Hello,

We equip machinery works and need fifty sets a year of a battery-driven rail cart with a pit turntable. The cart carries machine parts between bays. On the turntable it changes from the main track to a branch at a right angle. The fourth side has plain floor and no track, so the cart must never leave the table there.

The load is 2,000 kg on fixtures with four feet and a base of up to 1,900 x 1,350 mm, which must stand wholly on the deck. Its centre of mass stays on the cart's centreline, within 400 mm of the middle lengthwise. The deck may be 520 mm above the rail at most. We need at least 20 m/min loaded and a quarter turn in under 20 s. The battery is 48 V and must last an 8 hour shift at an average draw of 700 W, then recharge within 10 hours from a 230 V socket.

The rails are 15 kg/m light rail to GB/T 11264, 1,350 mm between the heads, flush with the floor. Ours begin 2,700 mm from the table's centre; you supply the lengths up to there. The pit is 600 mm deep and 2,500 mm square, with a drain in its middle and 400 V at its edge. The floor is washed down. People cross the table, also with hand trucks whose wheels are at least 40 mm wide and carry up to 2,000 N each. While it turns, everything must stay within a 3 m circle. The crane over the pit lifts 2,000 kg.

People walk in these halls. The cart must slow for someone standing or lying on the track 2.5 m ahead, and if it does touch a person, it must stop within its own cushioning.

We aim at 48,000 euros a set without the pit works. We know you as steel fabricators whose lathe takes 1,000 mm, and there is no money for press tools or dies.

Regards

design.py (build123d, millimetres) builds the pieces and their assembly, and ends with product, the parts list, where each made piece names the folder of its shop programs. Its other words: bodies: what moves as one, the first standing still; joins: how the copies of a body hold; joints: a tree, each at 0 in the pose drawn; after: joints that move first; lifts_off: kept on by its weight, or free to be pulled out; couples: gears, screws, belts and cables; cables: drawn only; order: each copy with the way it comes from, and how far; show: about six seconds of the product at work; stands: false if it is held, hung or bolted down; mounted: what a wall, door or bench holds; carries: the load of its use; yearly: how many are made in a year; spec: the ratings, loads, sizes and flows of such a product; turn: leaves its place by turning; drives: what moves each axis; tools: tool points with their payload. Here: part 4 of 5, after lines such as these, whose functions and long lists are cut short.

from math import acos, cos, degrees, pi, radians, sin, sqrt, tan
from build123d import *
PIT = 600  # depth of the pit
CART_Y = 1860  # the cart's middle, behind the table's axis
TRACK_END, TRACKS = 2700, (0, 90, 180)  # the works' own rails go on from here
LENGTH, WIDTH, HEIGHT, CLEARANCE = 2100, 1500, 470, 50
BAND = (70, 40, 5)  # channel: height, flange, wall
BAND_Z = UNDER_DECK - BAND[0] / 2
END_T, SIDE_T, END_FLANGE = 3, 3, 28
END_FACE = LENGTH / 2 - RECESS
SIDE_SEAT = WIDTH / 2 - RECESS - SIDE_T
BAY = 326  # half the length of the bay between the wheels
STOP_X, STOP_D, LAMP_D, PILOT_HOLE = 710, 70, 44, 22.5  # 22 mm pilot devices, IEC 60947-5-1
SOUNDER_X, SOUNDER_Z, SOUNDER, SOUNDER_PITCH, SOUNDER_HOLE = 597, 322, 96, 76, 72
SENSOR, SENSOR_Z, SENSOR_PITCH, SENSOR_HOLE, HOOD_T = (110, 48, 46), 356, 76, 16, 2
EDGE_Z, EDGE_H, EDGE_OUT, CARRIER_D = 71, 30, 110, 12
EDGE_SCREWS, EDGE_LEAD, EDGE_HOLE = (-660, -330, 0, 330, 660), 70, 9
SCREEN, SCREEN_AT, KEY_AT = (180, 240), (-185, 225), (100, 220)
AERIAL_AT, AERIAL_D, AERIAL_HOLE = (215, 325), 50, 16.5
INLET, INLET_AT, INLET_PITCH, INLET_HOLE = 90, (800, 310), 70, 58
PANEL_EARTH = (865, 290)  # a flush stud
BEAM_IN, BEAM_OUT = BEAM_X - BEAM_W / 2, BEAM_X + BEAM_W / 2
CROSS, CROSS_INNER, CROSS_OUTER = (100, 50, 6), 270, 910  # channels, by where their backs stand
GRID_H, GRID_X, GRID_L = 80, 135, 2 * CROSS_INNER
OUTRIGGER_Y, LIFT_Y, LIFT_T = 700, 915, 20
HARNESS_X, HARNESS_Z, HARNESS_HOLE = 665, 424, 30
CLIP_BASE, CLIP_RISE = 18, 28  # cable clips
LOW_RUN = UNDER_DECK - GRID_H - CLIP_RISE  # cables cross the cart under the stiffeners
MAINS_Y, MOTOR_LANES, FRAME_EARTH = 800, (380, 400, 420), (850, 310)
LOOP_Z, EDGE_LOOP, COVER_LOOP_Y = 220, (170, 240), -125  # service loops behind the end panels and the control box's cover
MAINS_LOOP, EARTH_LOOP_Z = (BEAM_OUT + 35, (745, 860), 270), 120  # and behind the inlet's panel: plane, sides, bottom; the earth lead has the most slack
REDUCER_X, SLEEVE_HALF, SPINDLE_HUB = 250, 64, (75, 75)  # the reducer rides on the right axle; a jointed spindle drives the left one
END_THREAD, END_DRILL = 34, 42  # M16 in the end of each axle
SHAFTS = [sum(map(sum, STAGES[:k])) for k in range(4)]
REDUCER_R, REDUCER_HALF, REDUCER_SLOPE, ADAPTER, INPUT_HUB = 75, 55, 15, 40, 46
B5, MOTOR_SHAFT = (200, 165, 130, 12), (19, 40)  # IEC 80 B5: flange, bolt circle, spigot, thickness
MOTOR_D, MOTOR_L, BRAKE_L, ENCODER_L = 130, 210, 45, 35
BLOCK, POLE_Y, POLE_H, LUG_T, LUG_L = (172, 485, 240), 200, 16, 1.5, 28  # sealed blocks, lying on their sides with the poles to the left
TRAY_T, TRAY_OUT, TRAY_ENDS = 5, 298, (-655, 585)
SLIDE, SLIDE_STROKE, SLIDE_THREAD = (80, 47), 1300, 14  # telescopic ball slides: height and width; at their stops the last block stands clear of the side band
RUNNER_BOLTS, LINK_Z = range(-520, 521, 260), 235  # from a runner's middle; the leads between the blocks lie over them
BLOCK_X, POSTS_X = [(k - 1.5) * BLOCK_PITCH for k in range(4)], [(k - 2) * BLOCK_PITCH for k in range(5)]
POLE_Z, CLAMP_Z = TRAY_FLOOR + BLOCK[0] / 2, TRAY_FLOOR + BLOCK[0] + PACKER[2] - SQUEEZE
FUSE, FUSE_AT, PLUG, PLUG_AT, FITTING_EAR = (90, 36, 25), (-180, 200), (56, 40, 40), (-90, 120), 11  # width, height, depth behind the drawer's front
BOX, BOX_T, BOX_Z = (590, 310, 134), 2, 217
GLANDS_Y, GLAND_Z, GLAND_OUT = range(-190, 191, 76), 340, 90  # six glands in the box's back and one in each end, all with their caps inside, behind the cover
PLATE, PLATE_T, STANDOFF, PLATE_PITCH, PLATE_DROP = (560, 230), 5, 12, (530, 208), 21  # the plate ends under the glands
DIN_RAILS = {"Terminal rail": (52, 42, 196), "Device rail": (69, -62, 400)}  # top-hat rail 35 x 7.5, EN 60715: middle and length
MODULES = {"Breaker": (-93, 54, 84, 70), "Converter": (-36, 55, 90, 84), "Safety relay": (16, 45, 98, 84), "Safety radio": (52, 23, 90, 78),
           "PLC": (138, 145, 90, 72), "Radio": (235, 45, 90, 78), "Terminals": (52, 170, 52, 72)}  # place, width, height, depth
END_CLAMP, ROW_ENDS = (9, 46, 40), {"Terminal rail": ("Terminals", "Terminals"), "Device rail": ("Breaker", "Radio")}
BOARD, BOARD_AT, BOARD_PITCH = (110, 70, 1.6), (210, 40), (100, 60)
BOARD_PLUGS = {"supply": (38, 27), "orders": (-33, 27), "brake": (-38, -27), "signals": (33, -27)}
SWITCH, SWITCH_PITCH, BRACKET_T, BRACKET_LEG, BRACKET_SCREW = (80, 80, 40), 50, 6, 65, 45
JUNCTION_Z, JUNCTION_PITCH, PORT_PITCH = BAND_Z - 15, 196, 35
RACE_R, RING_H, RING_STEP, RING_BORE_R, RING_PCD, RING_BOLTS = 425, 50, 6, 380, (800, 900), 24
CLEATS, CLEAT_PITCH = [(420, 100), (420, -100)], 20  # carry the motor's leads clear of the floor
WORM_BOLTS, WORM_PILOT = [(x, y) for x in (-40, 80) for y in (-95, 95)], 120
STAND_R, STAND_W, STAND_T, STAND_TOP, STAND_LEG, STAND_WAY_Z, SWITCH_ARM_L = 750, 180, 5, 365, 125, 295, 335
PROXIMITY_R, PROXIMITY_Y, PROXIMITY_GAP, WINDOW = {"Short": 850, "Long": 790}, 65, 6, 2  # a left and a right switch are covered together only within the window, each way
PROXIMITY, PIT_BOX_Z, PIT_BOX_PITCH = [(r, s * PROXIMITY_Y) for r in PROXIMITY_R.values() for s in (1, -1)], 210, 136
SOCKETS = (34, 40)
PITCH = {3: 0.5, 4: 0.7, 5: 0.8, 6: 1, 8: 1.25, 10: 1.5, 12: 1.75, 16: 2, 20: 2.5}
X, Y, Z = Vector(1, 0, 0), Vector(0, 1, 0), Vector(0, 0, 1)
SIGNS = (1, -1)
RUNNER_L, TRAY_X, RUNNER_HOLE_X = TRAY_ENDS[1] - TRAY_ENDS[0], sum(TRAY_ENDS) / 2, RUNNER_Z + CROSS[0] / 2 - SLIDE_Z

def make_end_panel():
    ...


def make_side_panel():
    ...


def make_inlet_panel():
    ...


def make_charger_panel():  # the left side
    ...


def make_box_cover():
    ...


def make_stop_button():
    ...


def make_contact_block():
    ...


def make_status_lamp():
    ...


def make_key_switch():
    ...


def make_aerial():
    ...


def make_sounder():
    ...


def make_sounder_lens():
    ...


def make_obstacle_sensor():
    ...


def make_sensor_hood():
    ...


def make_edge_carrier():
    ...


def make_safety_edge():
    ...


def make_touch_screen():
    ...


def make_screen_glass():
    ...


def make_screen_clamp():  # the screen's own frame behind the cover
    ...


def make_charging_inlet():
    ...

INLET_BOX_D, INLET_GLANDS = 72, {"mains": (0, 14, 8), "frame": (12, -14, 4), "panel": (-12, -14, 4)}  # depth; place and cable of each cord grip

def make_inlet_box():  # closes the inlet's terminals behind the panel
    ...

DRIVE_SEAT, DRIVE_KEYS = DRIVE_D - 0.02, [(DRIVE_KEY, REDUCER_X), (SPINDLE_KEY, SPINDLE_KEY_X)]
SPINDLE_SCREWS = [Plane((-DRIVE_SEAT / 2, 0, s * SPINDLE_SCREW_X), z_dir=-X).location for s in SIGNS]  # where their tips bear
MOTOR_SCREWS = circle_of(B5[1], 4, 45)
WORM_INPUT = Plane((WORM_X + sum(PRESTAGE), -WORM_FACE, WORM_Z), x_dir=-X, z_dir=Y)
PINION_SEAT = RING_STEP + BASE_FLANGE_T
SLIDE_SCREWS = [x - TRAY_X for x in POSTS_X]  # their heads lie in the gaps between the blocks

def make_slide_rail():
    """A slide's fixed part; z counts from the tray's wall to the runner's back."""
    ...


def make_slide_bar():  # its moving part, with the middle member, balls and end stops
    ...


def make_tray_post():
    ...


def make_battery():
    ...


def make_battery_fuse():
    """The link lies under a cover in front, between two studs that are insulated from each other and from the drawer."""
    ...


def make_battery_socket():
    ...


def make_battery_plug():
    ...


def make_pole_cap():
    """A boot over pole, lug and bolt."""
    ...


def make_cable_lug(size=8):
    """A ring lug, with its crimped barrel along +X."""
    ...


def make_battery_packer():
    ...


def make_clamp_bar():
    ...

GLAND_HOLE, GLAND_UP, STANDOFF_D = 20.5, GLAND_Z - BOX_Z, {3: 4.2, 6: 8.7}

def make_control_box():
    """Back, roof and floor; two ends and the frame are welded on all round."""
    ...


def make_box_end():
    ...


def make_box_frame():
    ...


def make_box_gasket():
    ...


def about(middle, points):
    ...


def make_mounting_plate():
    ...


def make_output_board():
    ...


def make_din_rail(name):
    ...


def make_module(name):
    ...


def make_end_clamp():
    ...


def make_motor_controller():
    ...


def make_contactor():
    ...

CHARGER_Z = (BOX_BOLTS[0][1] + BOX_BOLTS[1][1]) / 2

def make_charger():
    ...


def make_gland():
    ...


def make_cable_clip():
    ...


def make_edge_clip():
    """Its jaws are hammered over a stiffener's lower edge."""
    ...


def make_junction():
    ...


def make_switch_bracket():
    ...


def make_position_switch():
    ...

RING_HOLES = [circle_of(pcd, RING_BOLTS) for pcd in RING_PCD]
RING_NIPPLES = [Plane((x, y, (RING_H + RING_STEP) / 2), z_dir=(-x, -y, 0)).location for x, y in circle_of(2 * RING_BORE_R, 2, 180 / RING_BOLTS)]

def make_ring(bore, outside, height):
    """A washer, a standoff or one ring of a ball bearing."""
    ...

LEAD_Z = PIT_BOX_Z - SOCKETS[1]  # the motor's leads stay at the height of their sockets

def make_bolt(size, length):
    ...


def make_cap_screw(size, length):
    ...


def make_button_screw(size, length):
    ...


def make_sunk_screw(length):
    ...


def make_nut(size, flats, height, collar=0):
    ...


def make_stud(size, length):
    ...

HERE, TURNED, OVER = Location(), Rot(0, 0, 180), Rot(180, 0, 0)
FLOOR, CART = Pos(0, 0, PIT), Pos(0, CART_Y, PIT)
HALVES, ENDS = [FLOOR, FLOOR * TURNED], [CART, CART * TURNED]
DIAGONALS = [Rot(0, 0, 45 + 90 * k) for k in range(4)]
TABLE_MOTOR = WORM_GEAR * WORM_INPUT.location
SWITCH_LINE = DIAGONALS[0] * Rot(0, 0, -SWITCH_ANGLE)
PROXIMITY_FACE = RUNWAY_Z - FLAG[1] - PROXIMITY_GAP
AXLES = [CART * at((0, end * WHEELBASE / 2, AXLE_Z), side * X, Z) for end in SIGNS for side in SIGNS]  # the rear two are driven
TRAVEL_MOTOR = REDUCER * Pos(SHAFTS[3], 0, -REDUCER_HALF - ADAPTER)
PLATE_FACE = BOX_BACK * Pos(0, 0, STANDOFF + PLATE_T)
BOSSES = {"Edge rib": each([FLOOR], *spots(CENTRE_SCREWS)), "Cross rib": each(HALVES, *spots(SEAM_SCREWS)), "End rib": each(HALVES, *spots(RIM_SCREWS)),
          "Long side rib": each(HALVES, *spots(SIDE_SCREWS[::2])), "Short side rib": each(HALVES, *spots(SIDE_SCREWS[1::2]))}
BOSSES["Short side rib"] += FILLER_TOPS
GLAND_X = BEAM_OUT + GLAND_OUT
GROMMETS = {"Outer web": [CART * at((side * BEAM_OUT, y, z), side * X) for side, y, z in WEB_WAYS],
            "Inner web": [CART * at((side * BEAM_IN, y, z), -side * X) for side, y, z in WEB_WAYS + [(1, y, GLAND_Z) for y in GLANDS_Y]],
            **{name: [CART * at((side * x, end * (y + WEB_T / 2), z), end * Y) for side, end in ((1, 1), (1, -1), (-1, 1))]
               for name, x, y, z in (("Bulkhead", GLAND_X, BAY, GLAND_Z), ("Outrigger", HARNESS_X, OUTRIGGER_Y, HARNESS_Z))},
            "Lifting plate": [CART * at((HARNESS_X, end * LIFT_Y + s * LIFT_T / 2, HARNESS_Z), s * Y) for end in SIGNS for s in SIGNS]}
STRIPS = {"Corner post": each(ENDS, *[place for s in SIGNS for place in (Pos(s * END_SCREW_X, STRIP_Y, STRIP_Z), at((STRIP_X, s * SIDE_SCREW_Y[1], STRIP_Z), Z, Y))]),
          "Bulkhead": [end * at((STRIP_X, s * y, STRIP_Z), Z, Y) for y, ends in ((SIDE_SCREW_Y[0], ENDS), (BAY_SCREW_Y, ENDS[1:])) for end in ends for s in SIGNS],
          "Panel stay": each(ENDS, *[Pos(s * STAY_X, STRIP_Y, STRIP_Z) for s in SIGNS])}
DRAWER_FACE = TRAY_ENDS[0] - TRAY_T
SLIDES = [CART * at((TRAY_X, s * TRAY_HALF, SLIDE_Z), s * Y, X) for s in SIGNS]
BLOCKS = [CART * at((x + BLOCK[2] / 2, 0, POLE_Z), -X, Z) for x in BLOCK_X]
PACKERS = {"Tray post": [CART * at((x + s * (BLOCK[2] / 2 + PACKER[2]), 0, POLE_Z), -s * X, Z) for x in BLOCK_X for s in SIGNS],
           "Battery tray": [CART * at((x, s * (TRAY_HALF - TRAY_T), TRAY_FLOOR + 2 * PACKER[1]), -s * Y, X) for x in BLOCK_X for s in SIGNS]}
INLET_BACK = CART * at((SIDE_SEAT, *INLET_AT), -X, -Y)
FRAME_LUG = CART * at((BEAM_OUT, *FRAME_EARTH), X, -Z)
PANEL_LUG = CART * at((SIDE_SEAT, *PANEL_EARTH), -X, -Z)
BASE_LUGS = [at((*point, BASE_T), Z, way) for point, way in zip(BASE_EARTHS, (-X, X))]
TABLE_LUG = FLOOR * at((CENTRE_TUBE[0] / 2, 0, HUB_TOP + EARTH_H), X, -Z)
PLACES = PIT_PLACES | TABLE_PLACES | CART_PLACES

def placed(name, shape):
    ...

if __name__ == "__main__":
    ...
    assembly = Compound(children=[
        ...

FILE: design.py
        *placed("Tray post", make_tray_post()),  # Tray post
        *placed("Slide rail", make_slide_rail()),  # Slide rail
        *placed("Slide bar", make_slide_bar()),  # Slide bar
        *placed("Slide screw", make_cap_screw(8, 16)),  # Slide screw
        *placed("Runner bolt", make_bolt(8, 16)),  # Runner bolt
        *placed("Battery packer", make_battery_packer()),  # Battery packer
        *placed("Battery", make_battery()),  # Battery
        *placed("Clamp pad", make_battery_packer()),  # Clamp pad
        *placed("Clamp bar", make_clamp_bar()),  # Clamp bar
        *placed("Clamp screw", make_sunk_screw(25)),  # Clamp screw
        *placed("Battery fuse", make_battery_fuse()),  # Battery fuse
        *placed("Battery socket", make_battery_socket()),  # Battery socket
        *placed("Battery plug", make_battery_plug()),  # Battery plug
        *placed("Fitting screw", make_cap_screw(5, 10)),  # Fitting screw
        *placed("Pole lug", make_cable_lug()),  # Pole lug
        *placed("Pole bolt", make_bolt(8, 12)),  # Pole bolt
        *placed("Pole cap", make_pole_cap()),  # Pole cap
        *placed("Tray bolt", make_bolt(8, 25)),  # Tray bolt
        *placed("Frame earth lug", make_cable_lug()),  # Frame earth lug
        *placed("Frame earth bolt", make_bolt(8, 12)),  # Frame earth bolt
        *placed("Cable clip", make_cable_clip()),  # Cable clip
        *placed("Edge clip", make_edge_clip()),  # Edge clip
        *placed("Panel clip", make_cable_clip()),  # Panel clip
        *placed("Charger", make_charger()),  # Charger
        *placed("Charger screw", make_button_screw(8, 12)),  # Charger screw
        *placed("Control box", make_control_box()),  # Control box
        *placed("Box end", make_box_end()),  # Box end
        *placed("Box frame", make_box_frame()),  # Box frame
        *placed("Box gasket", make_box_gasket()),  # Box gasket
        *placed("Box screw", make_button_screw(8, 12)),  # Box screw
        *placed("Plate standoff", make_ring(6, STANDOFF_D[6], STANDOFF)),  # Plate standoff
        *placed("Gland", make_gland()),  # Gland
        *placed("Gland nut", make_nut(20, 30, 10)),  # Gland nut
        *placed("Mounting plate", make_mounting_plate()),  # Mounting plate
        *placed("Plate screw", make_button_screw(6, 12)),  # Plate screw
        *placed("Terminal rail", make_din_rail("Terminal rail")),  # Terminal rail
        *placed("Device rail", make_din_rail("Device rail")),  # Device rail
        *placed("Rail screw", make_button_screw(5, 8)),  # Rail screw
        *placed("Breaker", make_module("Breaker")),  # Breaker
        *placed("Converter", make_module("Converter")),  # Converter
        *placed("Safety relay", make_module("Safety relay")),  # Safety relay
        *placed("Safety radio", make_module("Safety radio")),  # Safety radio
        *placed("PLC", make_module("PLC")),  # PLC
        *placed("Radio", make_module("Radio")),  # Radio
        *placed("Terminals", make_module("Terminals")),  # Terminals
        *placed("End clamp", make_end_clamp()),  # End clamp
        *placed("Motor controller", make_motor_controller()),  # Motor controller
        *placed("Contactor", make_contactor()),  # Contactor
        *placed("Unit screw", make_cap_screw(5, 10)),  # Unit screw
        *placed("Board standoff", make_ring(3, STANDOFF_D[3], STANDOFF)),  # Board standoff
        *placed("Output board", make_output_board()),  # Output board
        *placed("Board screw", make_button_screw(3, 6)),  # Board screw
        *placed("Junction", make_junction()),  # Junction
        *placed("Junction screw", make_cap_screw(5, 10)),  # Junction screw
        *placed("Switch bracket", make_switch_bracket()),  # Switch bracket
        *placed("Bracket screw", make_cap_screw(8, 12)),  # Bracket screw
        *placed("Position switch", make_position_switch()),  # Position switch
        *placed("Switch screw", make_cap_screw(5, 12)),  # Switch screw
        *placed("Stop button", make_stop_button()),  # Stop button
        *placed("Contact block", make_contact_block()),  # Contact block
        *placed("Status lamp", make_status_lamp()),  # Status lamp
        *placed("Lamp nut", make_nut(22, 27, 5)),  # Lamp nut
        *placed("End panel", make_end_panel()),  # End panel
        *placed("Sounder", make_sounder()),  # Sounder
        *placed("Sounder lens", make_sounder_lens()),  # Sounder lens
        *placed("Sounder screw", make_button_screw(4, 14)),  # Sounder screw
        *placed("Sounder nut", make_nut(4, 7, 3.2, 1.8)),  # Sounder nut
        *placed("Sensor hood", make_sensor_hood()),  # Sensor hood
        *placed("Hood screw", make_button_screw(5, 12)),  # Hood screw
        *placed("Hood nut", make_nut(5, 8, 4.7, 1.5)),  # Hood nut
        *placed("Obstacle sensor", make_obstacle_sensor()),  # Obstacle sensor
        *placed("Sensor screw", make_cap_screw(5, 12)),  # Sensor screw
        *placed("Edge carrier", make_edge_carrier()),  # Edge carrier
        *placed("Carrier screw", make_button_screw(5, 12)),  # Carrier screw
        *placed("Carrier nut", make_nut(5, 8, 4.7, 1.5)),  # Carrier nut
        *placed("Safety edge", make_safety_edge()),  # Safety edge
        *placed("Side panel", make_side_panel()),  # Side panel
        *placed("Inlet panel", make_inlet_panel()),  # Inlet panel
        *placed("Charging inlet", make_charging_inlet()),  # Charging inlet
        *placed("Inlet box", make_inlet_box()),  # Inlet box
        *placed("Inlet screw", make_button_screw(4, 16)),  # Inlet screw
        *placed("Inlet nut", make_nut(4, 7, 3.2, 1.8)),  # Inlet nut
        *placed("Panel earth stud", make_stud(6, 12)),  # Panel earth stud
        *placed("Panel earth lug", make_cable_lug(6)),  # Panel earth lug
        *placed("Panel earth nut", make_nut(6, 10, 5.2, 1.8)),  # Panel earth nut
        *placed("Charger panel", make_charger_panel()),  # Charger panel
        *placed("Box cover", make_box_cover()),  # Box cover
        *placed("Touch screen", make_touch_screen()),  # Touch screen
        *placed("Screen glass", make_screen_glass()),  # Screen glass
        *placed("Screen clamp", make_screen_clamp()),  # Screen clamp
        *placed("Key switch", make_key_switch()),  # Key switch
        *placed("Key switch nut", make_nut(22, 27, 5)),  # Key switch nut
        *placed("Aerial", make_aerial()),  # Aerial
        *placed("Aerial nut", make_nut(16, 22, 5)),  # Aerial nut
        *placed("Box cover screw", make_button_screw(6, 16)),  # Box cover screw
        *placed("Panel screw", make_button_screw(6, 10)),  # Panel screw
    ])


# ======== Pieces, joins, order of assembly and cables

def copies(*pieces, share=(0, 1)):
    """The names of all copies of these pieces, or of the k-th of n equal shares."""
    k, n = share
    return [f"{piece}-{i + 1}" for piece in pieces for count in [len(PLACES[piece]) // n] for i in range(k * count, (k + 1) * count)]


def place_of(copy):
    piece, _, number = copy.rpartition("-")
    return PLACES[piece][int(number) - 1]


def joined(how, pieces, other, count=1):
    """Joins each copy (or each copy of a piece) to the nearest copies of another piece."""
    def nearest(copy):
        return sorted((c for c in copies(other) if c != copy), key=lambda c: (place_of(c).position - place_of(copy).position).length)[:count]
    return [[copy, mate, how] for copy in (copies(pieces) if isinstance(pieces, str) else pieces) for mate in nearest(copy)]


def each_to_its(how, piece, places):
    """Joins a piece's copies to the pieces under whose names their places are listed."""
    names = iter(copies(piece))
    return [join for other, some in places.items() for join in joined(how, [next(names) for _ in some], other)]


def rounded(vector):
    return [round(v, 3) for v in vector]


def facing(place, way=Z):
    return rounded((place * Pos(way)).position - place.position)


def put(piece, way, travel, share=(0, 1)):
    """Steps for a piece's copies, which come from this side of their own axes; those that come the same way go in together."""
    steps = {}
    for copy in copies(piece, share=share):
        steps.setdefault(tuple(facing(place_of(copy), way)), []).append(copy)
    return [{"put": names, "from": list(side), "travel": travel} for side, names in steps.items()]


def singly(pieces, way, travel):
    """A step for each copy, all from one side of the product."""
    return [{"put": [copy], "from": list(way), "travel": travel} for copy in copies(*pieces)]


def together(names, way, travel):
    return [{"put": names, "from": list(way), "travel": travel}]


def led(copy, frame, *moves):
    """A step with several straight moves along a frame's axes, from the copy's place outward."""
    return {"put": [copy], "path": [facing(frame, Vector(move)) for move in moves]}


def first(*names):
    return [{"put": list(names)}]


def group(name, *steps):
    return [{"group": name, "steps": sum(steps, [])}]


def roller_steps(k):
    mine = (k, 4)
    bearings = [step for i in (2 * k, 2 * k + 1) for step in together(copies("Roller bearing outer", "Roller bearing inner", share=(i, 8)), facing(PLACES["Roller collar"][i]), 30)]
    return (group(f"roller {k + 1}", first(*copies("Roller", share=mine)), bearings, put("Roller collar", Z, 20, mine))
            + group(f"fork {k + 1}", first(*copies("Fork foot", share=mine)), put("Fork cheek", Y, 60, mine), together([f"@roller {k + 1}"], Z, 140),
                    put("Roller pin", -Z, 110, mine), put("Pin washer", Z, 20, mine), put("Pin lock washer", Z, 20, mine), put("Pin bolt", Z, 40, mine))
            + together([f"@fork {k + 1}"], Z, 380))


def housing_steps(k):
    mine = (k, 8)
    return (group(f"cap {k + 1}", first(*copies("Bearing cap", share=mine)), put("Cap seal", Z, 30, mine))
            + group(f"housing {k + 1}", first(*copies("Bearing housing", share=mine)), put("Housing dowel", Z, 30, mine), put("Grease nipple", Z, 30, mine),
                    put("Housing seal", Z, 60, mine)))


def axle_steps(k):
    """Each bearing goes on bare, warmed to 110 C, which opens its bore by 0.06; once it has cooled, its housing is drawn over it and closed."""
    mine, out, inner, outer = (k, 4), facing(AXLES[k]), 2 * k, 2 * k + 1
    bearings = [copies("Bearing outer", "Bearing inner", share=(i, 8)) for i in (inner, outer)]
    return housing_steps(inner) + housing_steps(outer) + group(
        f"axle {k + 1}", first(copies("Drive axle", "Idle axle")[k]), together([f"@cap {inner + 1}"], out, 340), together(bearings[0], out, 320), put("Long spacer", Z, 290, mine),
        together([f"@housing {inner + 1}"], out, 340), put("Cap screw", Z, 40, (inner, 8)),
        together([f"@housing {outer + 1}"], out, 180), together(bearings[1], out, 170), put("Short spacer", Z, 140, mine),
        together([f"@cap {outer + 1}"], out, 140), put("Cap screw", Z, 40, (outer, 8)), put("Wheel key", Z, 140, mine), put("Wheel", Z, 90, mine),
        put("End plate", Z, 40, mine), put("Axle washer", Z, 40, mine), put("Axle bolt", Z, 60, mine),
        put("Drive key", Z, 140) if k == 0 else [], put("Spindle key", Z, 140, (k, 2)) if k < 2 else [])


def block_steps(k):
    mine = (k, len(BLOCKS))
    return put("Battery", X, 220, mine) + put("Pole lug", Z, 20, mine) + put("Pole bolt", Z, 30, mine) + put("Pole cap", Z, 30, mine)


def end_cover_steps(k):
    mine = (k, 2)
    return group(f"end cover {k + 1}", first(*copies("End cover", share=mine)), put("Tag plate", -Z, 20, mine), put("Table tag", Z, 30, mine)) + together([f"@end cover {k + 1}"], Z, 40)


def end_steps(k):
    mine, out = (k, 2), facing(ENDS[k], -Y)
    sounders = [step for i in (2 * k, 2 * k + 1) for step in together(copies("Sounder", "Sounder lens", share=(i, 4)), out, 60)]
    return group(f"end {k + 1}", first(*copies("End panel", share=mine)), sounders, put("Sounder screw", Z, 30, mine), put("Sounder nut", Z, 70, mine),
                 put("Sensor hood", Z, 30, mine), put("Hood screw", Z, 30, mine), put("Hood nut", Z, 70, mine),
                 put("Obstacle sensor", Z, 80, mine), put("Sensor screw", Z, 50, mine), put("Edge carrier", Y, 30, mine), put("Carrier screw", Z, 30, mine),
                 put("Carrier nut", Z, 70, mine), put("Panel clip", Z, 70, mine), put("Safety edge", Z, WIDTH, mine))


REDUCER_PARTS = ("Reducer case", "Reducer sleeve", "Reducer slow shaft", "Reducer fast shaft", "Reducer input")
WORM_PARTS = ("Worm case", "Worm output", "Worm shaft", "Worm input")
MOTOR_PARTS = {drive: [f"{drive} {part}" for part in ("stator", "rotor", "brake", "encoder")] for drive in ("Table", "Travel")}
CART_FRAME = ("Inner web", "Outer web", "Diaphragm", "Beam flange", "Wheel pad", "Cross beam", "End beam", "Cross stiffener", "Long stiffener", "Hanger",
              "End band", "Side band", "Outrigger", "Lifting plate", "Corner post", "Battery runner", "End rest")

PIT_ORDER = (  # the base is built in the shop and lowered into the pit; concrete is poured round kerb and sleepers last and is not drawn
    first("Base plate-1") + singly(["Drum", "Base flange"], Z, PIT)
    + group("outer base", first("Kerb wall-1"), singly(["Kerb wall"], Z, 160)[1:], singly(["Kerb flange", "Long kerb flange"], Z, 40), singly(["Rail seat", "Kerb post", "Base arm"], -Z, 120),
            put("Arm foot", X, 220), singly(["Arm lug", "Roller post", "Post cap", "Switch arm", "Switch stand", "Wheel stop"], Z, PIT),
            [led(screw, DIAGONALS[k // 2], (0, 0, 60), (250, 0, 0)) for k, screw in enumerate(copies("Levelling screw"))])
    + together(["@outer base"], Z, PIT) + put("Arm washer", Z, PIT) + put("Arm bolt", Z, PIT)
    + put("Base earth lug", Z, PIT, (0, 2)) + put("Base earth bolt", Z, PIT, (0, 2))
    + [led(copy, HERE, (0, 0, 30), (300, 0, 0), (0, 0, PIT)) for copy in copies("Base earth lug", "Base earth bolt", share=(1, 2)) + copies("Cable cleat")]
    + put("Roller shim", Z, 380) + [step for k in range(4) for step in roller_steps(k)] + put("Fork bolt", Z, 350)
    + put("Proximity switch", Z, 300) + put("Switch nut", Z, 300, (0, 2))
    + [led(nut, SWITCH_LINE, (0, 0, -50), (0, 220, 0), (0, 0, 350)) for nut in copies("Switch nut", share=(1, 2))]
    + put("Stand grommet", Z, 20) + put("Pit box", Z, 60) + put("Pit box screw", Z, 30)
    + group("table drive", first(*copies(*WORM_PARTS)), together(copies(*MOTOR_PARTS["Table"]), -Y, 60), put("Table motor screw", Z, 40), put("Pinion key", Z, 100))
    + [{"put": ["@table drive"], "path": [[0, 0, -80], [800, 0, 0]]}] + put("Worm case bolt", Z, 320)
    + together(copies("Slewing inner", "Slewing gear"), Z, 300) + put("Ring nipple", Z, 30) + put("Inner ring spacer", Z, 260) + put("Inner ring bolt", Z, 340)
    + put("Pinion", Z, 300) + put("Pinion plate", Z, 250) + put("Pinion washer", Z, 250) + put("Pinion bolt", Z, 260)
    + group("hub", first("Hub plate-1"), singly(["Ring seat"], -Z, 40), singly(["Spoke", "Centre tube"], Z, 200), put("Table earth lug", Z, 30), put("Table earth bolt", Z, 30))
    + together(["@hub"], Z, 260) + put("Outer ring spacer", Z, 200) + put("Outer ring bolt", Z, 280) + put("Frame shim", Z, 200)
    + group("table frame", first("Cross rib-1"), singly(["Edge rib"], Z, 200), singly(["Cross rib", "Girder"], Z, 200)[1:], put("Frame foot", -Z, 40), singly(["Rail pad"], Z, 200),
            singly(["Runway"], -Z, 60), singly(["End rib", "Short end rib", "Long side rib", "Short side rib", "Rim"], Z, 200), put("Cover boss", Z, 50),
            put("Shoe shim", -Z, 50), put("Runway shoe", Y, 50), put("Shoe screw", Z, 60), together(copies("Short flag", "Long flag"), -Z, 30), put("Flag washer", Z, 200), put("Flag screw", Z, 220),
            put("Table rail", Y, 1700), put("Table clip", Z, 100), put("Table clip bolt", Z, 120))
    + together(["@table frame"], Z, 260) + put("Frame washer", Z, 200) + put("Frame bolt", Z, 220)
    + group("centre cover", first("Centre cover-1"), put("Lifting boss", -Z, 20), put("Eye plug", Z, 30)) + together(["@centre cover"], Z, 40)
    + singly(["Filler strip", "Right cover", "Left cover"], Z, 30) + end_cover_steps(0) + end_cover_steps(1) + put("Cover screw", Z, 40) + put("Filler screw", Z, 50)
    + put("Sleeper", -Y, 160) + put("Track tag", Z, 100) + put("Right floor rail", Z, 100) + put("Left floor rail", Z, 100) + put("Track clip", Z, 100) + put("Track bolt", Z, 120) + put("Track nut", Z, 60))

CART_ORDER = (
    [step for k in range(4) for step in axle_steps(k)]
    + group("drive", first(*copies(*REDUCER_PARTS)), put("Hanger bush", Z, 80), together(copies(*MOTOR_PARTS["Travel"], "Brake lever"), -X, 60), put("Travel motor screw", Z, 40),
            together(["@axle 1"], X, 220), put("Drive spindle", -Z, 340), together(["@axle 2"], -X, 90), put("Spindle screw", Z, 90))
    + group("clamp", first("Clamp bar-1"), put("Clamp pad", -Z, 20))
    + group("battery", first("Battery tray-1"), put("Tray front", -Z, 20), singly(["Tray post", "Battery packer"], Z, 220),
            [step for k in (0, 1) for step in together(copies("Slide rail", "Slide bar", share=(k, 2)), facing(SLIDES[k]), 60)], put("Slide screw", Z, 40), put("Battery fuse", Z, 60),
            together(copies("Battery socket", "Battery plug"), -X, 60), put("Fitting screw", Z, 90),
            [step for k in reversed(range(len(BLOCKS))) for step in block_steps(k)], together(["@clamp"], Z, 30), put("Clamp screw", Z, 40))
    + group("box", first("Control box-1"), put("Box end", Z, 20, (0, 2)), put("Box end", -Z, 20, (1, 2)), put("Box frame", Z, 20), put("Plate standoff", -Z, 20), put("Gland", Z, 30, (0, 4)), put("Gland nut", Z, 30))
    + group("controls", first("Mounting plate-1"), put("Board standoff", -Z, 20), singly(DIN_RAILS, X, 20), put("Rail screw", Z, 20),
            singly(MODULES, X, 90), together(copies("End clamp")[::2], -Y, 50), together(copies("End clamp")[1::2], Y, 50),
            singly(["Motor controller", "Contactor", "Output board"], X, 80), put("Unit screw", Z, 80), put("Board screw", Z, 80))
    + group("cover", first("Box cover-1"), together(copies("Touch screen", "Screen glass"), X, 50), put("Screen clamp", -Z, 50), put("Key switch", Z, 40), put("Key switch nut", Z, 40),
            put("Aerial", Z, 30), put("Aerial nut", Z, 40))
    + group("inlet", first("Inlet panel-1"), put("Panel earth stud", -Z, 20), put("Panel earth lug", Z, 20), put("Panel earth nut", Z, 20),
            put("Charging inlet", Z, 60), put("Inlet screw", Z, 30), put("Inlet box", Z, 60), put("Inlet nut", Z, 80)) + end_steps(0) + end_steps(1)
    + group("cart", first("Deck-1"), singly(CART_FRAME + ("Bulkhead", "Panel stay", "Panel strip", "Runner boss"), -Z, 430),
            put("Grommet", Z, 20), put("Cable clip", Z, 40), put("Edge clip", Z, 40), put("Frame earth lug", Z, 160), put("Frame earth bolt", Z, 170),
            put("Junction", Z, 40), put("Junction screw", Z, 30), put("Stop button", Z, 40), put("Status lamp", Z, 60), put("Lamp nut", Z, 45),
            [led(block, ENDS[k // 2], (0, 45, 0), (-60 * SIGNS[k % 2], 0, 0), (0, 0, -430)) for k, block in enumerate(copies("Contact block"))],
            put("Housing shim", -Z, 230), together(["@drive"], -Z, 330), together(["@axle 3", "@axle 4"], -Z, 300), put("Housing washer", Z, 230), put("Housing bolt", Z, 270),
            [led("Hanger bolt-1", CART, (-90, 0, 0), (0, 140, 0), (0, 0, -330))], put("Hanger nut", Z, 40), together(["@battery"], -X, 1350), put("Runner bolt", Z, 20), put("Tray bolt", Z, 120),
            put("Switch bracket", Z, 320), put("Bracket screw", Z, 320), put("Position switch", -Y, 120), put("Switch screw", Z, 30),
            put("Charger", Z, 160), put("Charger screw", Z, 170), together(["@box"], -Z, 430), put("Box screw", Z, 170), together(copies("Gland")[2:], X, 170),
            together(["@controls"], X, 150), put("Plate screw", Z, 160),
            put("Box gasket", Z, 20), together(["@cover"], X, 50), put("Box cover screw", Z, 30), together(["@inlet"], X, 90), singly(["Side panel"], X, 20)[:1], singly(["Side panel", "Charger panel"], -X, 20)[1:],
            together(["@end 1"], -Y, 90), together(["@end 2"], Y, 90), put("Panel screw", Z, 30))
    + together(["@cart"], Z, 60))

WELDS = (  # MIG welds; the beads are not drawn, and short seams between ribs that are already held are not listed
    [join for piece in ("Side band", "End band", "Inner web", "Outer web", "Cross beam", "End beam", "Cross stiffener", "Long stiffener", "Hanger", "Outrigger", "Lifting plate", "Bulkhead")
     for join in joined("weld", piece, "Deck")]
    + [join for piece in ("Diaphragm", "Beam flange") for web_name in ("Inner web", "Outer web") for join in joined("weld", piece, web_name)]
    + [join for piece in ("Cross beam", "End beam", "Cross stiffener") for join in joined("weld", piece, "Inner web", 2)]
    + [join for piece in ("Outrigger", "Lifting plate", "Bulkhead") for join in joined("weld", piece, "Outer web")]
    + joined("weld", "Side band", "End band", 2) + joined("weld", "Wheel pad", "Beam flange") + joined("weld", "End rest", "Beam flange") + joined("weld", "Corner post", "Side band") + joined("weld", "Corner post", "End band")
    + each_to_its("weld", "Panel strip", STRIPS) + joined("weld", "Battery runner", "Beam flange", 2) + joined("weld", "Box frame", "Box end", 2)
    + [join for piece, other in (("Panel stay", "End beam"), ("Runner boss", "Battery runner"), ("Tray front", "Battery tray"), ("Tray post", "Battery tray"),
                                 ("Box end", "Control box"), ("Box frame", "Control box")) for join in joined("weld", piece, other)]
    + [join for piece, other in (("Drum", "Base plate"), ("Base flange", "Drum"), ("Arm lug", "Base arm"), ("Switch arm", "Base arm"), ("Arm foot", "Base arm"), ("Roller post", "Base arm"),
                                 ("Kerb post", "Base arm"), ("Switch stand", "Switch arm"), ("Post cap", "Roller post"), ("Fork cheek", "Fork foot"),
                                 ("Ring seat", "Hub plate"), ("Spoke", "Hub plate"), ("Spoke", "Centre tube"), ("Rail pad", "Girder"),
                                 ("End rib", "Cross rib"), ("Short end rib", "Cross rib"), ("Long side rib", "Girder"), ("Short side rib", "Girder")) for join in joined("weld", piece, other)]
    + joined("weld", "Cross rib", "Girder", 2) + joined("weld", "Edge rib", "Cross rib", 2) + [[f"Tag plate-{k}", f"End cover-{k}", "weld"] for k in (1, 2)]
    + [join for half, others in enumerate((("Girder", "Edge rib"), ("Cross rib",))) for other in others for join in joined("weld", copies("Frame foot", share=(half, 2)), other)]
    + joined("weld", "Long stiffener", "Cross stiffener") + joined("weld", copies("Long stiffener", share=(1, 3)), "Cross beam", 2)
    + [[f"{a}-{k}", f"{b}-{k}", "weld"] for a, b in (("Rail seat", "Kerb post"), ("Kerb wall", "Rail seat"), ("Rim", "Runway")) for k in range(1, 5)]
    + [[f"{piece}-{k}", f"{piece}-{k % 4 + 1}", "weld"] for piece in ("Kerb wall", "Rim", "Runway") for k in range(1, 5)]
    + [[f"Runway-{k}", f"Girder-{side}", "weld"] for k, side in zip(range(1, 5), (1, 2, 2, 1))]
    + [[rib_name, f"Runway-{k}", "weld"] for piece, quarters in (("End rib", (1, 2, 3, 4)), ("Short end rib", (1, 2, 3, 4)), ("Long side rib", (1, 4, 3, 2)), ("Short side rib", (1, 4, 3, 2)))
       for rib_name, k in zip(copies(piece), quarters)]
    + [[flange, f"Kerb wall-{k}", "weld"] for flange, k in zip(copies("Kerb flange", "Long kerb flange"), (1, 2, 2, 3, 3, 4, 1, 4))]
    + [[f"Wheel stop-{i}", f"Rail seat-{k}", "weld"] for i, k in ((1, 1), (2, 4))] + joined("weld", "Lifting boss", "Centre cover")
    + each_to_its("weld", "Cover boss", BOSSES))

FITS = ([[f"{a}-{k}", f"{b}-{k}", "press"] for a, b in (("Housing seal", "Bearing housing"), ("Cap seal", "Bearing cap"), ("Housing dowel", "Bearing housing")) for k in range(1, 9)]
        + [[copy, axle_name, "press"] for k, axle_name in enumerate(copies("Drive axle", "Idle axle")) for copy in copies("Wheel", "Bearing inner", share=(k, 4))]
        + joined("press", "Roller bearing outer", "Roller") + joined("press", "Hanger bush", "Reducer case")
        + joined("press", "Plate standoff", "Control box") + joined("press", "Board standoff", "Mounting plate") + joined("press", "Panel earth stud", "Inlet panel")
        + joined("clamp", "Edge carrier", "Safety edge") + joined("clamp", "Screen clamp", "Touch screen")
        + joined("glue", "Screen glass", "Touch screen") + joined("glue", "Sounder lens", "Sounder")  # these two come joined by their makers
        + each_to_its("glue", "Battery packer", PACKERS) + joined("glue", "Clamp pad", "Clamp bar") + joined("glue", "Box gasket", "Box frame")
        + [[cap, f"Battery-{k + 1}", "press"] for k in range(len(BLOCKS)) for cap in copies("Pole cap", share=(k, len(BLOCKS)))]
        + joined("glue", "Panel clip", "End panel") + joined("glue", "Cable clip", "End band") + joined("clamp", "Edge clip", "Long stiffener")
        + [[clip, f"{'Right' if i % 4 < 2 else 'Left'} floor rail-{k + 1}", "clamp"] for k in range(len(TRACKS)) for i, clip in enumerate(copies("Track clip", share=(k, len(TRACKS))))]
        + joined("clamp", "Table clip", "Table rail")
        + each_to_its("press", "Grommet", GROMMETS) + joined("press", "Stand grommet", "Switch stand")
        + [[copy, f"{rail}-1", "clamp"] for k, rail in enumerate(ROW_ENDS) for copy in copies("End clamp", share=(k, 2))]
        + [[f"{name}-1", "Terminal rail-1" if name == "Terminals" else "Device rail-1", "snap"] for name in MODULES])


def turning_with_axle(k):
    return [copies("Drive axle", "Idle axle")[k], *copies("Bearing inner", "Long spacer", "Short spacer", "Wheel key", "Wheel", "End plate", "Axle washer", "Axle bolt", share=(k, 4))]


TURNING = {
    "pinion": copies("Pinion", "Pinion key", "Pinion plate", "Pinion washer", "Pinion bolt", "Worm output"),
    "worm": copies("Worm shaft"),
    "table rotor": copies("Table rotor", "Worm input"),
    **{f"roller {k + 1}": copies("Roller", "Roller bearing outer", share=(k, 4)) for k in range(4)},
    "driven axle": turning_with_axle(0) + turning_with_axle(1) + copies("Drive key", "Reducer sleeve", "Spindle key", "Drive spindle", "Spindle screw"),
    "right idle wheel": turning_with_axle(2),
    "left idle wheel": turning_with_axle(3),
    "slow shaft": copies("Reducer slow shaft"),
    "fast shaft": copies("Reducer fast shaft"),
    "travel rotor": copies("Travel rotor", "Reducer input"),
}


def hinge(body, on, place):
    return {"name": body, "type": "hinge", "on": on, "moves": body, "at": rounded(place.position), "axis": facing(place)}


def geared(follows, drive, ratio, *between):
    return {"follows": follows, "drive": drive, "ratio": ratio, "between": copies(*between), "unit": True}


def cable(d, frame, points, finish="black rubber", body="cart"):
    """A cable along straight runs between these points, bent at a little over three diameters."""
    path = [(frame * Pos(*p)).position if isinstance(p, tuple) else p for p in points]
    ways = [(b - a).normalized() for a, b in zip(path, path[1:])]
    through = [(path[0], ways[0])]
    for corner, come, go in zip(path[1:], ways, ways[1:]):
        reach = 3.3 * d * tan(radians(come.get_angle(go)) / 2)
        through += [(corner - come * reach, come), (corner + go * reach, go)]
    return {"d": d, "finish": finish, "through": [[body, rounded(p), rounded(way)] for p, way in through + [(path[-1], ways[-1])]]}


def spot(frame, *point):
    return (frame * Pos(*point)).position


ENTRIES = [(-12, 53), (0, 44), (12, 35), (60, 35), (80, 44), (100, 53)]  # where each back gland's cable meets the terminals: place and depth
TERMINAL_X, TERMINAL_TOP = BEAM_OUT + STANDOFF + PLATE_T, BOX_Z + DIN_RAILS["Terminal rail"][1] + MODULES["Terminals"][2] / 2


def inward(gland, x):
    """From the terminals, across the wiring room above them, then straight through a gland and the right beam."""
    (y, depth), lane = ENTRIES[gland], GLANDS_Y[gland]
    out = TERMINAL_X + depth
    return [(out, y, TERMINAL_TOP), (out, y, TERMINAL_TOP + 27), (out, lane, GLAND_Z), (x, lane, GLAND_Z)]


def to_left_bay(gland, x):
    """On across the cart under the stiffeners, and out through the left beam."""
    y, turn = GLANDS_Y[gland], BEAM_IN - 50
    return inward(gland, turn) + [(GRID_X + 50, y, LOW_RUN), (-turn, y, LOW_RUN), (-turn, y, HARNESS_Z), (x, y, HARNESS_Z)]


def outboard(side, end):
    """Straight through a bulkhead, then up over the wheel to the outrigger."""
    return [(side * GLAND_X, end * (BAY + 40), GLAND_Z), (side * HARNESS_X, end * (OUTRIGGER_Y - 40), HARNESS_Z)]


def barrel(lug, beyond=0):
    """Where a cable leaves a lug, or a point further along its way."""
    return spot(lug, LUG_L + beyond, 0, 4)


def end_cables(end):
    """From a junction's plugs, through the clips, to what sits on that end of the cart."""
    plug, drop, low = -CROSS_OUTER - 42, -CROSS_OUTER - 65, JUNCTION_Z - 13
    on_band, on_panel = BAND[2] + CLIP_RISE - LENGTH / 2, END_T + CLIP_RISE - END_FACE
    return [cable(5, end, points) for points in (
        *[[(s * 70, plug, BAND_Z), (s * 70, on_band, BAND_Z), (s * (STOP_X - 16), on_band, BAND_Z)] for s in SIGNS],
        [(0, plug, BAND_Z), (0, 40 - LENGTH / 2, BAND_Z)],
        *[[(s * 70, plug, low), (s * 70, drop, low), (s * 70, drop, LOOP_Z), (s * 120, on_panel, LOOP_Z), (s * 120, on_panel, SOUNDER_Z),
           (s * (SOUNDER_X - SOUNDER_HOLE / 2 + 1), on_panel, SOUNDER_Z)] for s in SIGNS],
        [(0, plug, low), (0, drop, low), (0, drop, LOOP_Z), (0, drop - 35, LOOP_Z), (0, drop - 35, SENSOR_Z), (0, 16 - END_FACE, SENSOR_Z)],
        [(-PORT_PITCH, plug, low), (-PORT_PITCH, drop, low), (-PORT_PITCH, drop, EDGE_LOOP[0]), *[(-PORT_PITCH, on_panel, z) for z in EDGE_LOOP],
         (-EDGE_LEAD, on_panel, EDGE_LOOP[1]), (-EDGE_LEAD, on_panel, EDGE_Z), (-EDGE_LEAD, -END_FACE - 6, EDGE_Z)],
        [(PORT_PITCH, plug, low), (PORT_PITCH, drop, low), (PORT_PITCH, drop, 200), (0, drop, 140), (0, drop, CLEARANCE + SWITCH[2])])]


SOCKET_R = STAND_R - 88


def to_table_motor(d, column, *end):
    """From the pit box, through the cleats, to the table's motor."""
    lane, target = CLEATS[0][0] - column * CLEAT_PITCH, spot(TABLE_MOTOR, *end)
    plug, way = spot(SWITCH_LINE, SOCKET_R, column * SOCKETS[0], LEAD_Z), spot(SWITCH_LINE, 1, 0, 0)
    return cable(d, HERE, [plug, plug + way * ((lane - plug.X) / way.X), (lane, target.Y, LEAD_Z), (520, target.Y, LEAD_Z), (590, target.Y, target.Z), target], body="pit")


def to_table_switch(r, y):
    """From a switch, through the stand, to the pit box: the inner ones to its top row of sockets, the outer ones to the row below."""
    row = int(r == PROXIMITY_R["Long"])
    z, out, plug, high = STAND_WAY_Z - 5 + 10 * row, SOCKET_R - 42 + 20 * row, SOCKETS[0] * y / PROXIMITY_Y, PIT_BOX_Z + row * SOCKETS[1]
    return cable(5, SWITCH_LINE, [(r, y, PROXIMITY_FACE - 70), (r, y, z), (out, y, z), (out, plug, high), (SOCKET_R, plug, high)], body="pit")

def from_board(plug, height, points, finish):
    """Up from one of the board's plugs, then on through these points."""
    x, y = about(BOARD_AT, [BOARD_PLUGS[plug]])[0]
    return cable(4, PLATE_FACE, [(x, y, 22), (x, y, height), *points], finish)


def from_pole(block, side, z=LINK_Z):
    """Up from a lug."""
    x = BLOCK_X[block] - BLOCK[2] / 2 - POLE_H - 4
    return [(x, side * POLE_Y, POLE_Z + LUG_L), (x, side * POLE_Y, z)]


def from_inlet(core):
    """From the inlet's terminals out through a cord grip of its box."""
    x, y, _ = INLET_GLANDS[core]
    return [spot(INLET_BACK, x, y, depth) for depth in (45 - SIDE_T, INLET_BOX_D + 17)]


def mains_loop():
    """From the inlet's terminals, once round between its box and the right beam."""
    (x, (near, far), bottom), top = MAINS_LOOP, INLET_AT[1] + INLET_GLANDS["mains"][1]
    return from_inlet("mains")[:1] + [(x, y, z) for y, z in ((INLET_AT[0], top), (near, top), (near, bottom), (far, bottom), (far, LOW_RUN), (MAINS_Y, LOW_RUN))]


RED, EARTH, PLUG_POLES = "red rubber", "#8fb82a rubber", (PLUG_AT[0] - 14, PLUG_AT[0] + 14)
FUSE_BACK, FUSE_STUDS, SOCKET_BACK = TRAY_ENDS[0] + FUSE[2] + 8, (FUSE_AT[0] - FUSE[0] / 3, FUSE_AT[0] + FUSE[0] / 3), TRAY_ENDS[0] + PLUG[2]
BATTERY_CABLES = [
    *[cable(7, CART, from_pole(k, side) + from_pole(k + 1, side)[::-1]) for k, side in enumerate((1, -1, 1))],  # the four blocks in series
    cable(7, CART, from_pole(0, -1, FUSE_AT[1]) + [(FUSE_BACK + 22, FUSE_STUDS[0], FUSE_AT[1]), (FUSE_BACK, FUSE_STUDS[0], FUSE_AT[1])], RED),
    cable(7, CART, [(FUSE_BACK, FUSE_STUDS[1], FUSE_AT[1]), (SOCKET_BACK + 26, FUSE_STUDS[1], FUSE_AT[1]), (SOCKET_BACK + 26, PLUG_POLES[0], PLUG_AT[1]), (SOCKET_BACK, PLUG_POLES[0], PLUG_AT[1])], RED),
    cable(7, CART, from_pole(3, -1) + [(from_pole(3, -1)[0][0], PLUG_POLES[1], LINK_Z), (SOCKET_BACK + 40, PLUG_POLES[1], LINK_Z), (SOCKET_BACK + 40, PLUG_POLES[1], PLUG_AT[1]),
                                       (SOCKET_BACK, PLUG_POLES[1], PLUG_AT[1])]),
    *[cable(7, CART, to_left_bay(gland, x) + [(x, GLANDS_Y[gland], 290), (x, y, 180), (x, y, PLUG_AT[1] + PLUG[1] / 2)], finish)
      for gland, y, finish in zip((0, 1), PLUG_POLES, (RED, "black rubber")) for x in [DRAWER_FACE - 37]]]

CART_CABLES = [
    *[cable(8, CART, [(TERMINAL_X + 51, y, TERMINAL_TOP), (GLAND_X, y, GLAND_Z), *outboard(1, s), (HARNESS_X, s * 975, HARNESS_Z), (300, s * 975, HARNESS_Z),
                      (220, s * (CROSS_OUTER + 12), HARNESS_Z), (88, s * (CROSS_OUTER + 12), HARNESS_Z)]) for y, s in ((30, -1), (112, 1))],
    cable(8, CART, to_left_bay(2, -650) + [(-650, GLANDS_Y[2], CHARGER_Z + 55)]),
    cable(8, CART, mains_loop() + [(-HARNESS_X, MAINS_Y, LOW_RUN), (-HARNESS_X, MAINS_Y, HARNESS_Z), *outboard(-1, 1)[::-1],
                                   (-GLAND_X, BAY - 40, GLAND_Z), (-HARNESS_X, 190, CHARGER_Z), (-HARNESS_X, 130, CHARGER_Z)]),
    *[cable(4, CART, from_inlet(core) + [(SIDE_SEAT - INLET_BOX_D - 17, y, z), barrel(lug, barrel(lug).Z - PIT - z), barrel(lug)], EARTH)
      for core, lug, y, z in (("frame", FRAME_LUG, 788, EARTH_LOOP_Z), ("panel", PANEL_LUG, PANEL_EARTH[0], 232))],
    *[cable(d, CART, inward(gland, x) + [(x, y, LOW_RUN), (end.X, y, LOW_RUN), (end.X, end.Y - CART_Y, LOW_RUN), end])
      for y, (d, gland, x, end) in zip(MOTOR_LANES, ((6, 3, 330, spot(TRAVEL_MOTOR, 0, 40, -MOTOR_L - BRAKE_L - ENCODER_L / 2)),
                                                     (6, 4, 350, spot(TRAVEL_MOTOR, 14, 53, -MOTOR_L - BRAKE_L / 2 - 5)),
                                                     (8, 5, 370, spot(TRAVEL_MOTOR, 0, MOTOR_D / 2 + 34, -110))))],
    *end_cables(ENDS[0]), *end_cables(ENDS[1])]

AERIAL_Y, KEY_Y = AERIAL_AT[1] - BOX_Z, KEY_AT[1] - BOX_Z
BOX_CABLES = [
    *[cable(d, PLATE_FACE, [(x, 16, 30), (x, y, 30)], finish) for d, x, y, finish in (  # from the terminals to converter, safety relay, safety radio and PLC
        (4, -16, -17, RED), (5, 16, -13, "yellow rubber"), (4, 52, -17, "yellow rubber"), (6, 80, -17, "blue rubber"), (6, 116, -17, "blue rubber"))],
    *[cable(5, PLATE_FACE, [(-28, 16, z), (-28, -1, z), (x, -1, z), (x, -20, z)], finish) for x, z, finish in ((-75, 20, RED), (-93, 34, "black rubber"))],  # to the breaker
    cable(5, PLATE_FACE, [(-77, -97, 54), (-77, -97, 92), (-77, 42, 92), (-77, 42, 74)], RED),  # on to contactor and motor controller
    cable(5, PLATE_FACE, [(-107, 42, 68), (-135, 42, 68), (-147, 10, 68), (-147, 10, 48)], RED),
    cable(5, PLATE_FACE, [(-110, -104, 30), (-110, -132, 30), (-160, -132, 30), (-160, -115, 30)]),
    *[cable(5, PLATE_FACE, [(x, 35, z), (x, 86, z), (-28, 86, z), (-28, 68, z)], finish) for x, z, finish in ((-215, 42, RED), (-200, 30, "black rubber"))],  # the motor's cores
    cable(5, PLATE_FACE, [(-135, -1, 44), (-28, -1, 44), (-28, 16, 44)], "grey rubber"),
    cable(3, PLATE_FACE, [(0, -13, 56), (0, 4, 56), (-90, 4, 56), (-90, 16, 56)], "yellow rubber"),  # the contactor's coil
    cable(4, PLATE_FACE, [(132, 16, 15), (132, -2, 15), (235, -2, 15), (235, -17, 15)], "blue rubber"),
    from_board("orders", 40, [(195, 30, 40), (195, -17, 40)], "blue rubber"),
    from_board("supply", 76, [(125, 61, 76), (125, 61, 56)], RED),
    from_board("brake", 45, [(140, 4, 45), (27, 4, 45), (27, -13, 45)], "yellow rubber"),
    from_board("signals", 76, [(125, 23, 76), (125, 23, 56)], "grey rubber"),
    cable(4, PLATE_FACE, [(75, -62, 72), (75, -62, 112), (75, COVER_LOOP_Y, 112), (-60, COVER_LOOP_Y, 112), (-60, -62, 112), (-104, -62, 112)], "grey rubber"),  # to the screen
    cable(3, PLATE_FACE, [(KEY_AT[0] + x, y, z) for x, y, z in ((0, KEY_Y, 102), (0, KEY_Y, 85), (30, KEY_Y, 85), (30, COVER_LOOP_Y, 85), (0, COVER_LOOP_Y, 85),
                                                                (0, -24, 85), (0, -24, 56))], "blue rubber"),
    cable(3, PLATE_FACE, [(52, -45, 78), (52, -45, 95), (52, AERIAL_Y, 95), (AERIAL_AT[0] - 4, AERIAL_Y, 95), (AERIAL_AT[0] - 4, AERIAL_Y, 115)]),  # a coaxial lead from each radio
    cable(3, PLATE_FACE, [(235, -45, 78), (235, -45, 95), (235, COVER_LOOP_Y, 95), (205, COVER_LOOP_Y, 95), (AERIAL_AT[0] + 4, AERIAL_Y, 95), (AERIAL_AT[0] + 4, AERIAL_Y, 115)])]

PIT_CABLES = [
    to_table_motor(10, -1, 35, MOTOR_D / 2 + 18, -110), to_table_motor(6, 0, 55, 0, -MOTOR_L - BRAKE_L / 2), to_table_motor(6, 1, 6, 35, -MOTOR_L - BRAKE_L - ENCODER_L / 2),
    *[to_table_switch(*place) for place in PROXIMITY],
    cable(5, SWITCH_LINE, [(SOCKET_R, 0, PIT_BOX_Z), (590, 0, PIT_BOX_Z), barrel(BASE_LUGS[1], 80) + Z * 185, barrel(BASE_LUGS[1], 80), barrel(BASE_LUGS[1])],
          EARTH, "pit"),
    {"d": 6, "finish": EARTH, "through": [["pit", rounded(barrel(BASE_LUGS[0])), [-1, 0, 0]], ["pit", [0, 0, 120], [0, 0, 1]],
                                          ["table", [0, 0, 280], [0, 0, 1]], ["table", rounded(barrel(TABLE_LUG)), [0, 0, 1]]]}]

YELLOW, GREY, PALE, FLOOR_GREY, BLUE = "#e8b414 paint", "#54585b paint", "#dcdde1 paint", "#9d9e9c paint", "#2f5f8f paint"
S235, DC01 = "mild steel S235", "steel DC01"


def made(material, finish, *names, folder=None):
    return {name: {"folder": folder or name.lower().replace(" ", "_"), "material": material, "finish": finish} for name in names}


def standard(size, *names, **more):
    return {name: {"bought": size, **more} for name in names}


def bought(name, material, finish, grams=None, threads=None):
    return {"bought": name, "material": material, "finish": finish} | ({"grams": grams} if grams else {}) | ({"threads": threads} if threads else {})


def threads_at(size, points, start, end, pitch=None, frame=HERE, male=False):
    return [{"male": male, "d": size, "pitch": pitch or PITCH[size], "from": rounded(spot(frame, x, y, start)), "to": rounded(spot(frame, x, y, end))} for x, y in points]


def stem(size, pitch, start, end, male=True):
    return threads_at(size, [(0, 0)], start, end, pitch, male=male)


REDUCER_NAME = "three-stage helical reducer 47:1, shaft-mounted, bore 45, 300 N m"
WORM_NAME = "helical-worm reducer 250:1, flange-mounted, shaft 45, 1000 N m"
TRAVEL_NAME = "DC brake motor 48 V 550 W 1500 rpm, IEC 80 B5, with spring-applied brake 24 V 8 N m, self-returning hand release and encoder"
TABLE_NAME = "three-phase brake motor 400 V 550 W 1400 rpm, IEC 80 B5, with spring-applied brake 8 N m and multi-turn absolute encoder"
RING_NAME = "four-point ball slewing bearing, raceway 850, outer teeth module 6 x 160, sealed"
BEARING_NAME = "spherical roller bearing 22212 W33 with grease groove, 60 x 110 x 28"
RAIL_NAME = "light rail 15 kg/m GB/T 11264, cut to length"
SOUNDER_NAME, SCREEN_NAME = "panel sounder with amber flasher 24 V 2 W 95 dB", "touch screen 10 inch 24 V 8 W"
SLIDE_NAME = f"heavy-duty telescopic ball slide {SLIDE[0]} x {SLIDE[1]} x {RUNNER_L}, stroke {SLIDE_STROKE} with end stops, 2500 N"
PLUG_NAME = "two-pole battery connector 80 A 96 V, EN 1175, flanged socket and plug with handle"

PIECES = {
    **made(S235, YELLOW, "Deck", *CART_FRAME),
    **made(S235, GREY, "Bulkhead", "Panel stay", "Panel strip"),
    **made(DC01, GREY, "End panel", "Side panel", "Inlet panel", "Charger panel", "Sensor hood"),
    **made(DC01, PALE, "Control box", "Box end", "Box cover"),
    **made(S235, PALE, "Box frame"),
    **made(S235, GREY, "Battery tray", "Tray front", "Tray post", "Clamp bar", "Switch bracket"),
    **made("galvanised steel DX51D", "zinc steel", "Roller shim", "Housing shim", "Shoe shim"),
    **made("aluminium 6063-T6", "black anodised aluminium", "Edge carrier"),
    **made("FR4", "green plastic", "Output board"),
    **made("alloy steel 42CrMo4", "#4a4044 paint", "Wheel"),  # its casting grade
    **made("ductile iron", GREY, "Bearing housing"),
    **made("alloy steel 42CrMo4", "steel", "Drive axle", "Idle axle", "Pinion"),
    **made("steel C45", "blackened steel", "Bearing cap", "Long spacer", "Short spacer", "Roller", "Roller pin", "Roller collar", "Runway shoe"),
    **made(S235, "zinc steel", "Mounting plate"),
    **made(S235, "zinc steel", "End plate", "Pinion plate", folder="end_plate"),
    **made(S235, FLOOR_GREY, "Centre cover", "End cover", "Tag plate", "Right cover", "Left cover", "Filler strip", "Kerb flange", "Long kerb flange", "Kerb wall"),
    **made(S235, GREY, "Hub plate", "Ring seat", "Spoke", "Centre tube", "Girder", "Rail pad", "Cross rib", "Edge rib", "End rib", "Short end rib", "Long side rib", "Short side rib",
           "Runway", "Rim", "Cover boss"),
    **made(S235, YELLOW, "Runner boss", folder="cover_boss"),
    **made(S235, FLOOR_GREY, "Lifting boss", folder="cover_boss"),
    **made(S235, FLOOR_GREY, "Base plate", "Drum", "Base flange", "Base arm", "Arm foot", "Roller post", "Post cap", "Kerb post", "Rail seat", "Switch stand", "Fork foot", "Fork cheek", "Sleeper",
           "Arm lug", "Switch arm"),
    **made(S235, GREY, "Frame foot"),
    **made(S235, YELLOW, "Wheel stop"),
    **made("galvanised steel DX51D", "zinc steel", "Frame shim"),
    **made(S235, "zinc steel", "Short flag", "Long flag"),
    **{name: bought(RAIL_NAME + f", {cut}", "steel", "steel") for name, cut in (
        ("Table rail", "both ends mitred and flared"), ("Right floor rail", "right-hand mitre and flare"), ("Left floor rail", "left-hand mitre and flare"))},
    **{name: bought("forged rail clip for 15 kg/m rail, M12", "steel", "blackened steel") for name in ("Track clip", "Table clip")},
    "Slewing gear": bought(RING_NAME, "steel", "blackened steel", threads=threads_at(16, RING_HOLES[1], RING_H, 0)),
    "Slewing inner": bought(RING_NAME, "steel", "steel", threads=[thread for place in RING_NIPPLES for thread in threads_at(6, [(0, 0)], 0, -10, frame=place)]),
    **{name: bought("hardened bolt spacer 17 x 30 x 25, 300 HV", "steel", "blackened steel") for name in ("Inner ring spacer", "Outer ring spacer")},
    "Bearing outer": bought(BEARING_NAME, "steel", "steel", 450),
    "Bearing inner": bought(BEARING_NAME, "steel", "steel", 700),
    **standard("BEARING 6305", "Roller bearing outer", "Roller bearing inner"),
    **{name: bought("shaft seal 70 x 90 x 10, DIN 3760", "rubber NBR", "black rubber") for name in ("Housing seal", "Cap seal")},
    **{name: bought("grease nipple M6, DIN 71412", "steel", "zinc steel", threads=stem(6, 1, 0, -5.5)) for name in ("Grease nipple", "Ring nipple")},
    "Wheel key": bought("parallel key DIN 6885 A 16 x 10 x 56", "steel", "steel"),
    "Drive key": bought("parallel key DIN 6885 A 14 x 9 x 100", "steel", "steel"),
    "Spindle key": bought("parallel key DIN 6885 A 14 x 9 x 56", "steel", "steel"),
    "Drive spindle": bought("double-jointed gear coupling with spacer, bores 45, 1000 N m, 1 degree a joint", "steel", "blackened steel", 12000,
                            [thread for place in SPINDLE_SCREWS for thread in threads_at(8, [(0, 0)], (SPINDLE_HUB[0] - DRIVE_SEAT) / 2, 0, frame=place)]),
    "Pinion key": bought("parallel key DIN 6885 A 14 x 9 x 63", "steel", "steel"),
    **{name: bought("wedge-lock washer pair M16, DIN 25201-4", "steel", "zinc steel") for name in ("Housing washer", "Axle washer", "Pinion washer", "Frame washer", "Arm washer")},
    "Pin lock washer": bought("wedge-lock washer pair M10, DIN 25201-4", "steel", "zinc steel"),
    "Reducer case": bought(REDUCER_NAME, "cast iron", BLUE, 15000, threads_at(10, about((SHAFTS[3], 0), MOTOR_SCREWS), -REDUCER_HALF - ADAPTER, B5[3] - REDUCER_HALF - ADAPTER)),
    **{name: bought(REDUCER_NAME, "steel", "steel") for name in REDUCER_PARTS[1:]},
    "Worm case": bought(WORM_NAME, "cast iron", BLUE, 28000, threads_at(12, WORM_BOLTS, 0, -15) + threads_at(10, MOTOR_SCREWS, 0, B5[3], frame=WORM_INPUT.location)),
    "Worm output": bought(WORM_NAME, "steel", "steel", threads=stem(16, 2, PINION_SEAT + RING_H - 2, PINION_SEAT + RING_H - 2 - END_THREAD, male=False)),
    **{name: bought(WORM_NAME, "steel", "steel") for name in WORM_PARTS[2:]},
    **{name: bought(unit, "steel", finish, grams) for drive, unit in (("Travel", TRAVEL_NAME), ("Table", TABLE_NAME))
       for name, finish, grams in zip(MOTOR_PARTS[drive], (BLUE, "copper", "black paint", "aluminium"), (10000, 4500, 2000, 300))},
    "Brake lever": bought(TRAVEL_NAME, "steel", "red paint", 300),
    "Hanger bush": bought("rubber-metal bush 16 x 40 x 32", "steel", "black rubber", 150),
    "Battery": bought("sealed lead-acid traction battery 12 V 150 Ah", "ABS", "#2a2c30 plastic", 44000,
                      threads_at(8, [(0, s * POLE_Y) for s in SIGNS], BLOCK[2] + POLE_H, BLOCK[2] + 2)),
    **{name: bought("self-adhesive rubber strip 30 x 4, cut to length", "rubber EPDM", "black rubber") for name in ("Battery packer", "Clamp pad")},
    "Slide rail": bought(SLIDE_NAME, "steel", "zinc steel", 7000, threads_at(8, [(x, 0) for x in RUNNER_BOLTS], SLIDE[1], SLIDE[1] - SLIDE_THREAD)),
    "Slide bar": bought(SLIDE_NAME, "steel", "zinc steel", 11000, threads_at(8, [(x, 0) for x in SLIDE_SCREWS], 0, SLIDE_THREAD)),
    "Battery fuse": bought("fuse link 60 A 80 V in a covered, insulating holder with two separate studs", "PA6", "red plastic", 150),
    "Battery socket": bought(PLUG_NAME, "PA6", "black plastic", 150),
    "Battery plug": bought(PLUG_NAME, "PA6", "red plastic", 200),
    "Pole cap": bought("insulating boot for an M8 battery pole", "rubber EPDM", "black rubber"),
    "Box gasket": bought("self-adhesive closed-cell EPDM foam strip 17 x 6, cut to length", "foam", "black rubber"),
    **{name: bought("crimp ring lug M8, DIN 46234", "copper", "tin") for name in ("Pole lug", "Frame earth lug", "Base earth lug", "Table earth lug")},
    "Panel earth lug": bought("crimp ring lug M6, DIN 46234", "copper", "tin"),
    **{name: bought("self-adhesive cable clip, 28 high", "PA6", "white plastic") for name in ("Cable clip", "Panel clip")},
    "Edge clip": bought("hammer-on spring steel cable clip for a 12 mm flange", "steel", "blackened steel", 15),
    "Cable cleat": bought("three-way cable cleat on a 150 mm post, M8", "PA6", "black plastic", threads=stem(8, 1.25, 0, -14)),
    "Charger": bought("on-board battery charger 230 V to 48 V 20 A, with cut-off, fuse and drive inhibit contact", "aluminium", "aluminium", 4000),
    "Charging inlet": bought("flanged mains inlet 230 V 16 A with flap", "PA6", "black plastic", 200),
    "Inlet box": bought("rear cover IP54 for a flanged inlet, with three cord grips", "PA6", "black plastic", 90),
    "Breaker": bought("two-pole DC circuit breaker and isolator 40 A", "PA6", "white plastic", 300),
    "Converter": bought("DC converter 48 V to 24 V 5 A, isolated", "aluminium", "aluminium", 500),
    "Safety relay": bought("two-channel safety controller 24 V with inputs for edges, scanners, read heads and direction", "PA6", "yellow plastic", 350),
    "Safety radio": bought("two-way safety radio link 24 V, PL d, six safe signals each way", "PA6", "yellow plastic", 150),
    "Aerial": bought("low dual-band panel aerial with two leads, IP67, M16", "ASA", "#dcdde1 plastic", 60, stem(16, 1.5, 0, -15)),
    "Aerial nut": bought("panel nut M16 x 1.5", "brass", "nickel", threads=stem(16, 1.5, 0, 5, male=False)),
    "PLC": bought("PLC 24 V, 24 inputs, 16 outputs, analogue output and Ethernet", "PC", "#5d6870 plastic", 600),
    "Radio": bought("radio remote receiver and wireless Ethernet client 24 V", "PC", "#30343a plastic", 250),
    "Terminals": bought("terminal blocks, 6 for 57 A and 21 double-deck for 24 A", "PA6", "#b4b4ac plastic", 600),
    "End clamp": bought("screw end clamp for top-hat rail 35", "PA6", "#b4b4ac plastic", 12),
    "Motor controller": bought("four-quadrant DC motor controller 48 V, 25 A, 50 A peak", "aluminium", "aluminium", 1300),
    "Contactor": bought("DC contactor 100 A, coil 24 V", "PA6", "black plastic", 400),
    **{name: bought(f"top-hat rail 35 x 7.5, EN 60715, {length} long", "steel", "zinc steel") for name, (_, _, length) in DIN_RAILS.items()},
    "Junction": bought("M12 junction box, 8 ports, 24 V", "PA6", "black plastic", 300),
    "Pit box": bought("terminal box IP65 400 V with nine keyed sockets", "PC", "#b4b4ac plastic", 800),
    **{name: bought("push-in grommet for a 30 mm hole", "rubber EPDM", "black rubber") for name in ("Grommet", "Stand grommet")},
    "Gland": bought("cable gland M20 x 1.5", "PA6", "black plastic", threads=stem(20, 1.5, 0, -12)),
    "Stop button": bought("emergency stop mushroom button 22 mm, twist to release", "PA6", "#d21a22 plastic", 110, stem(22, 1.5, 0, -18)),
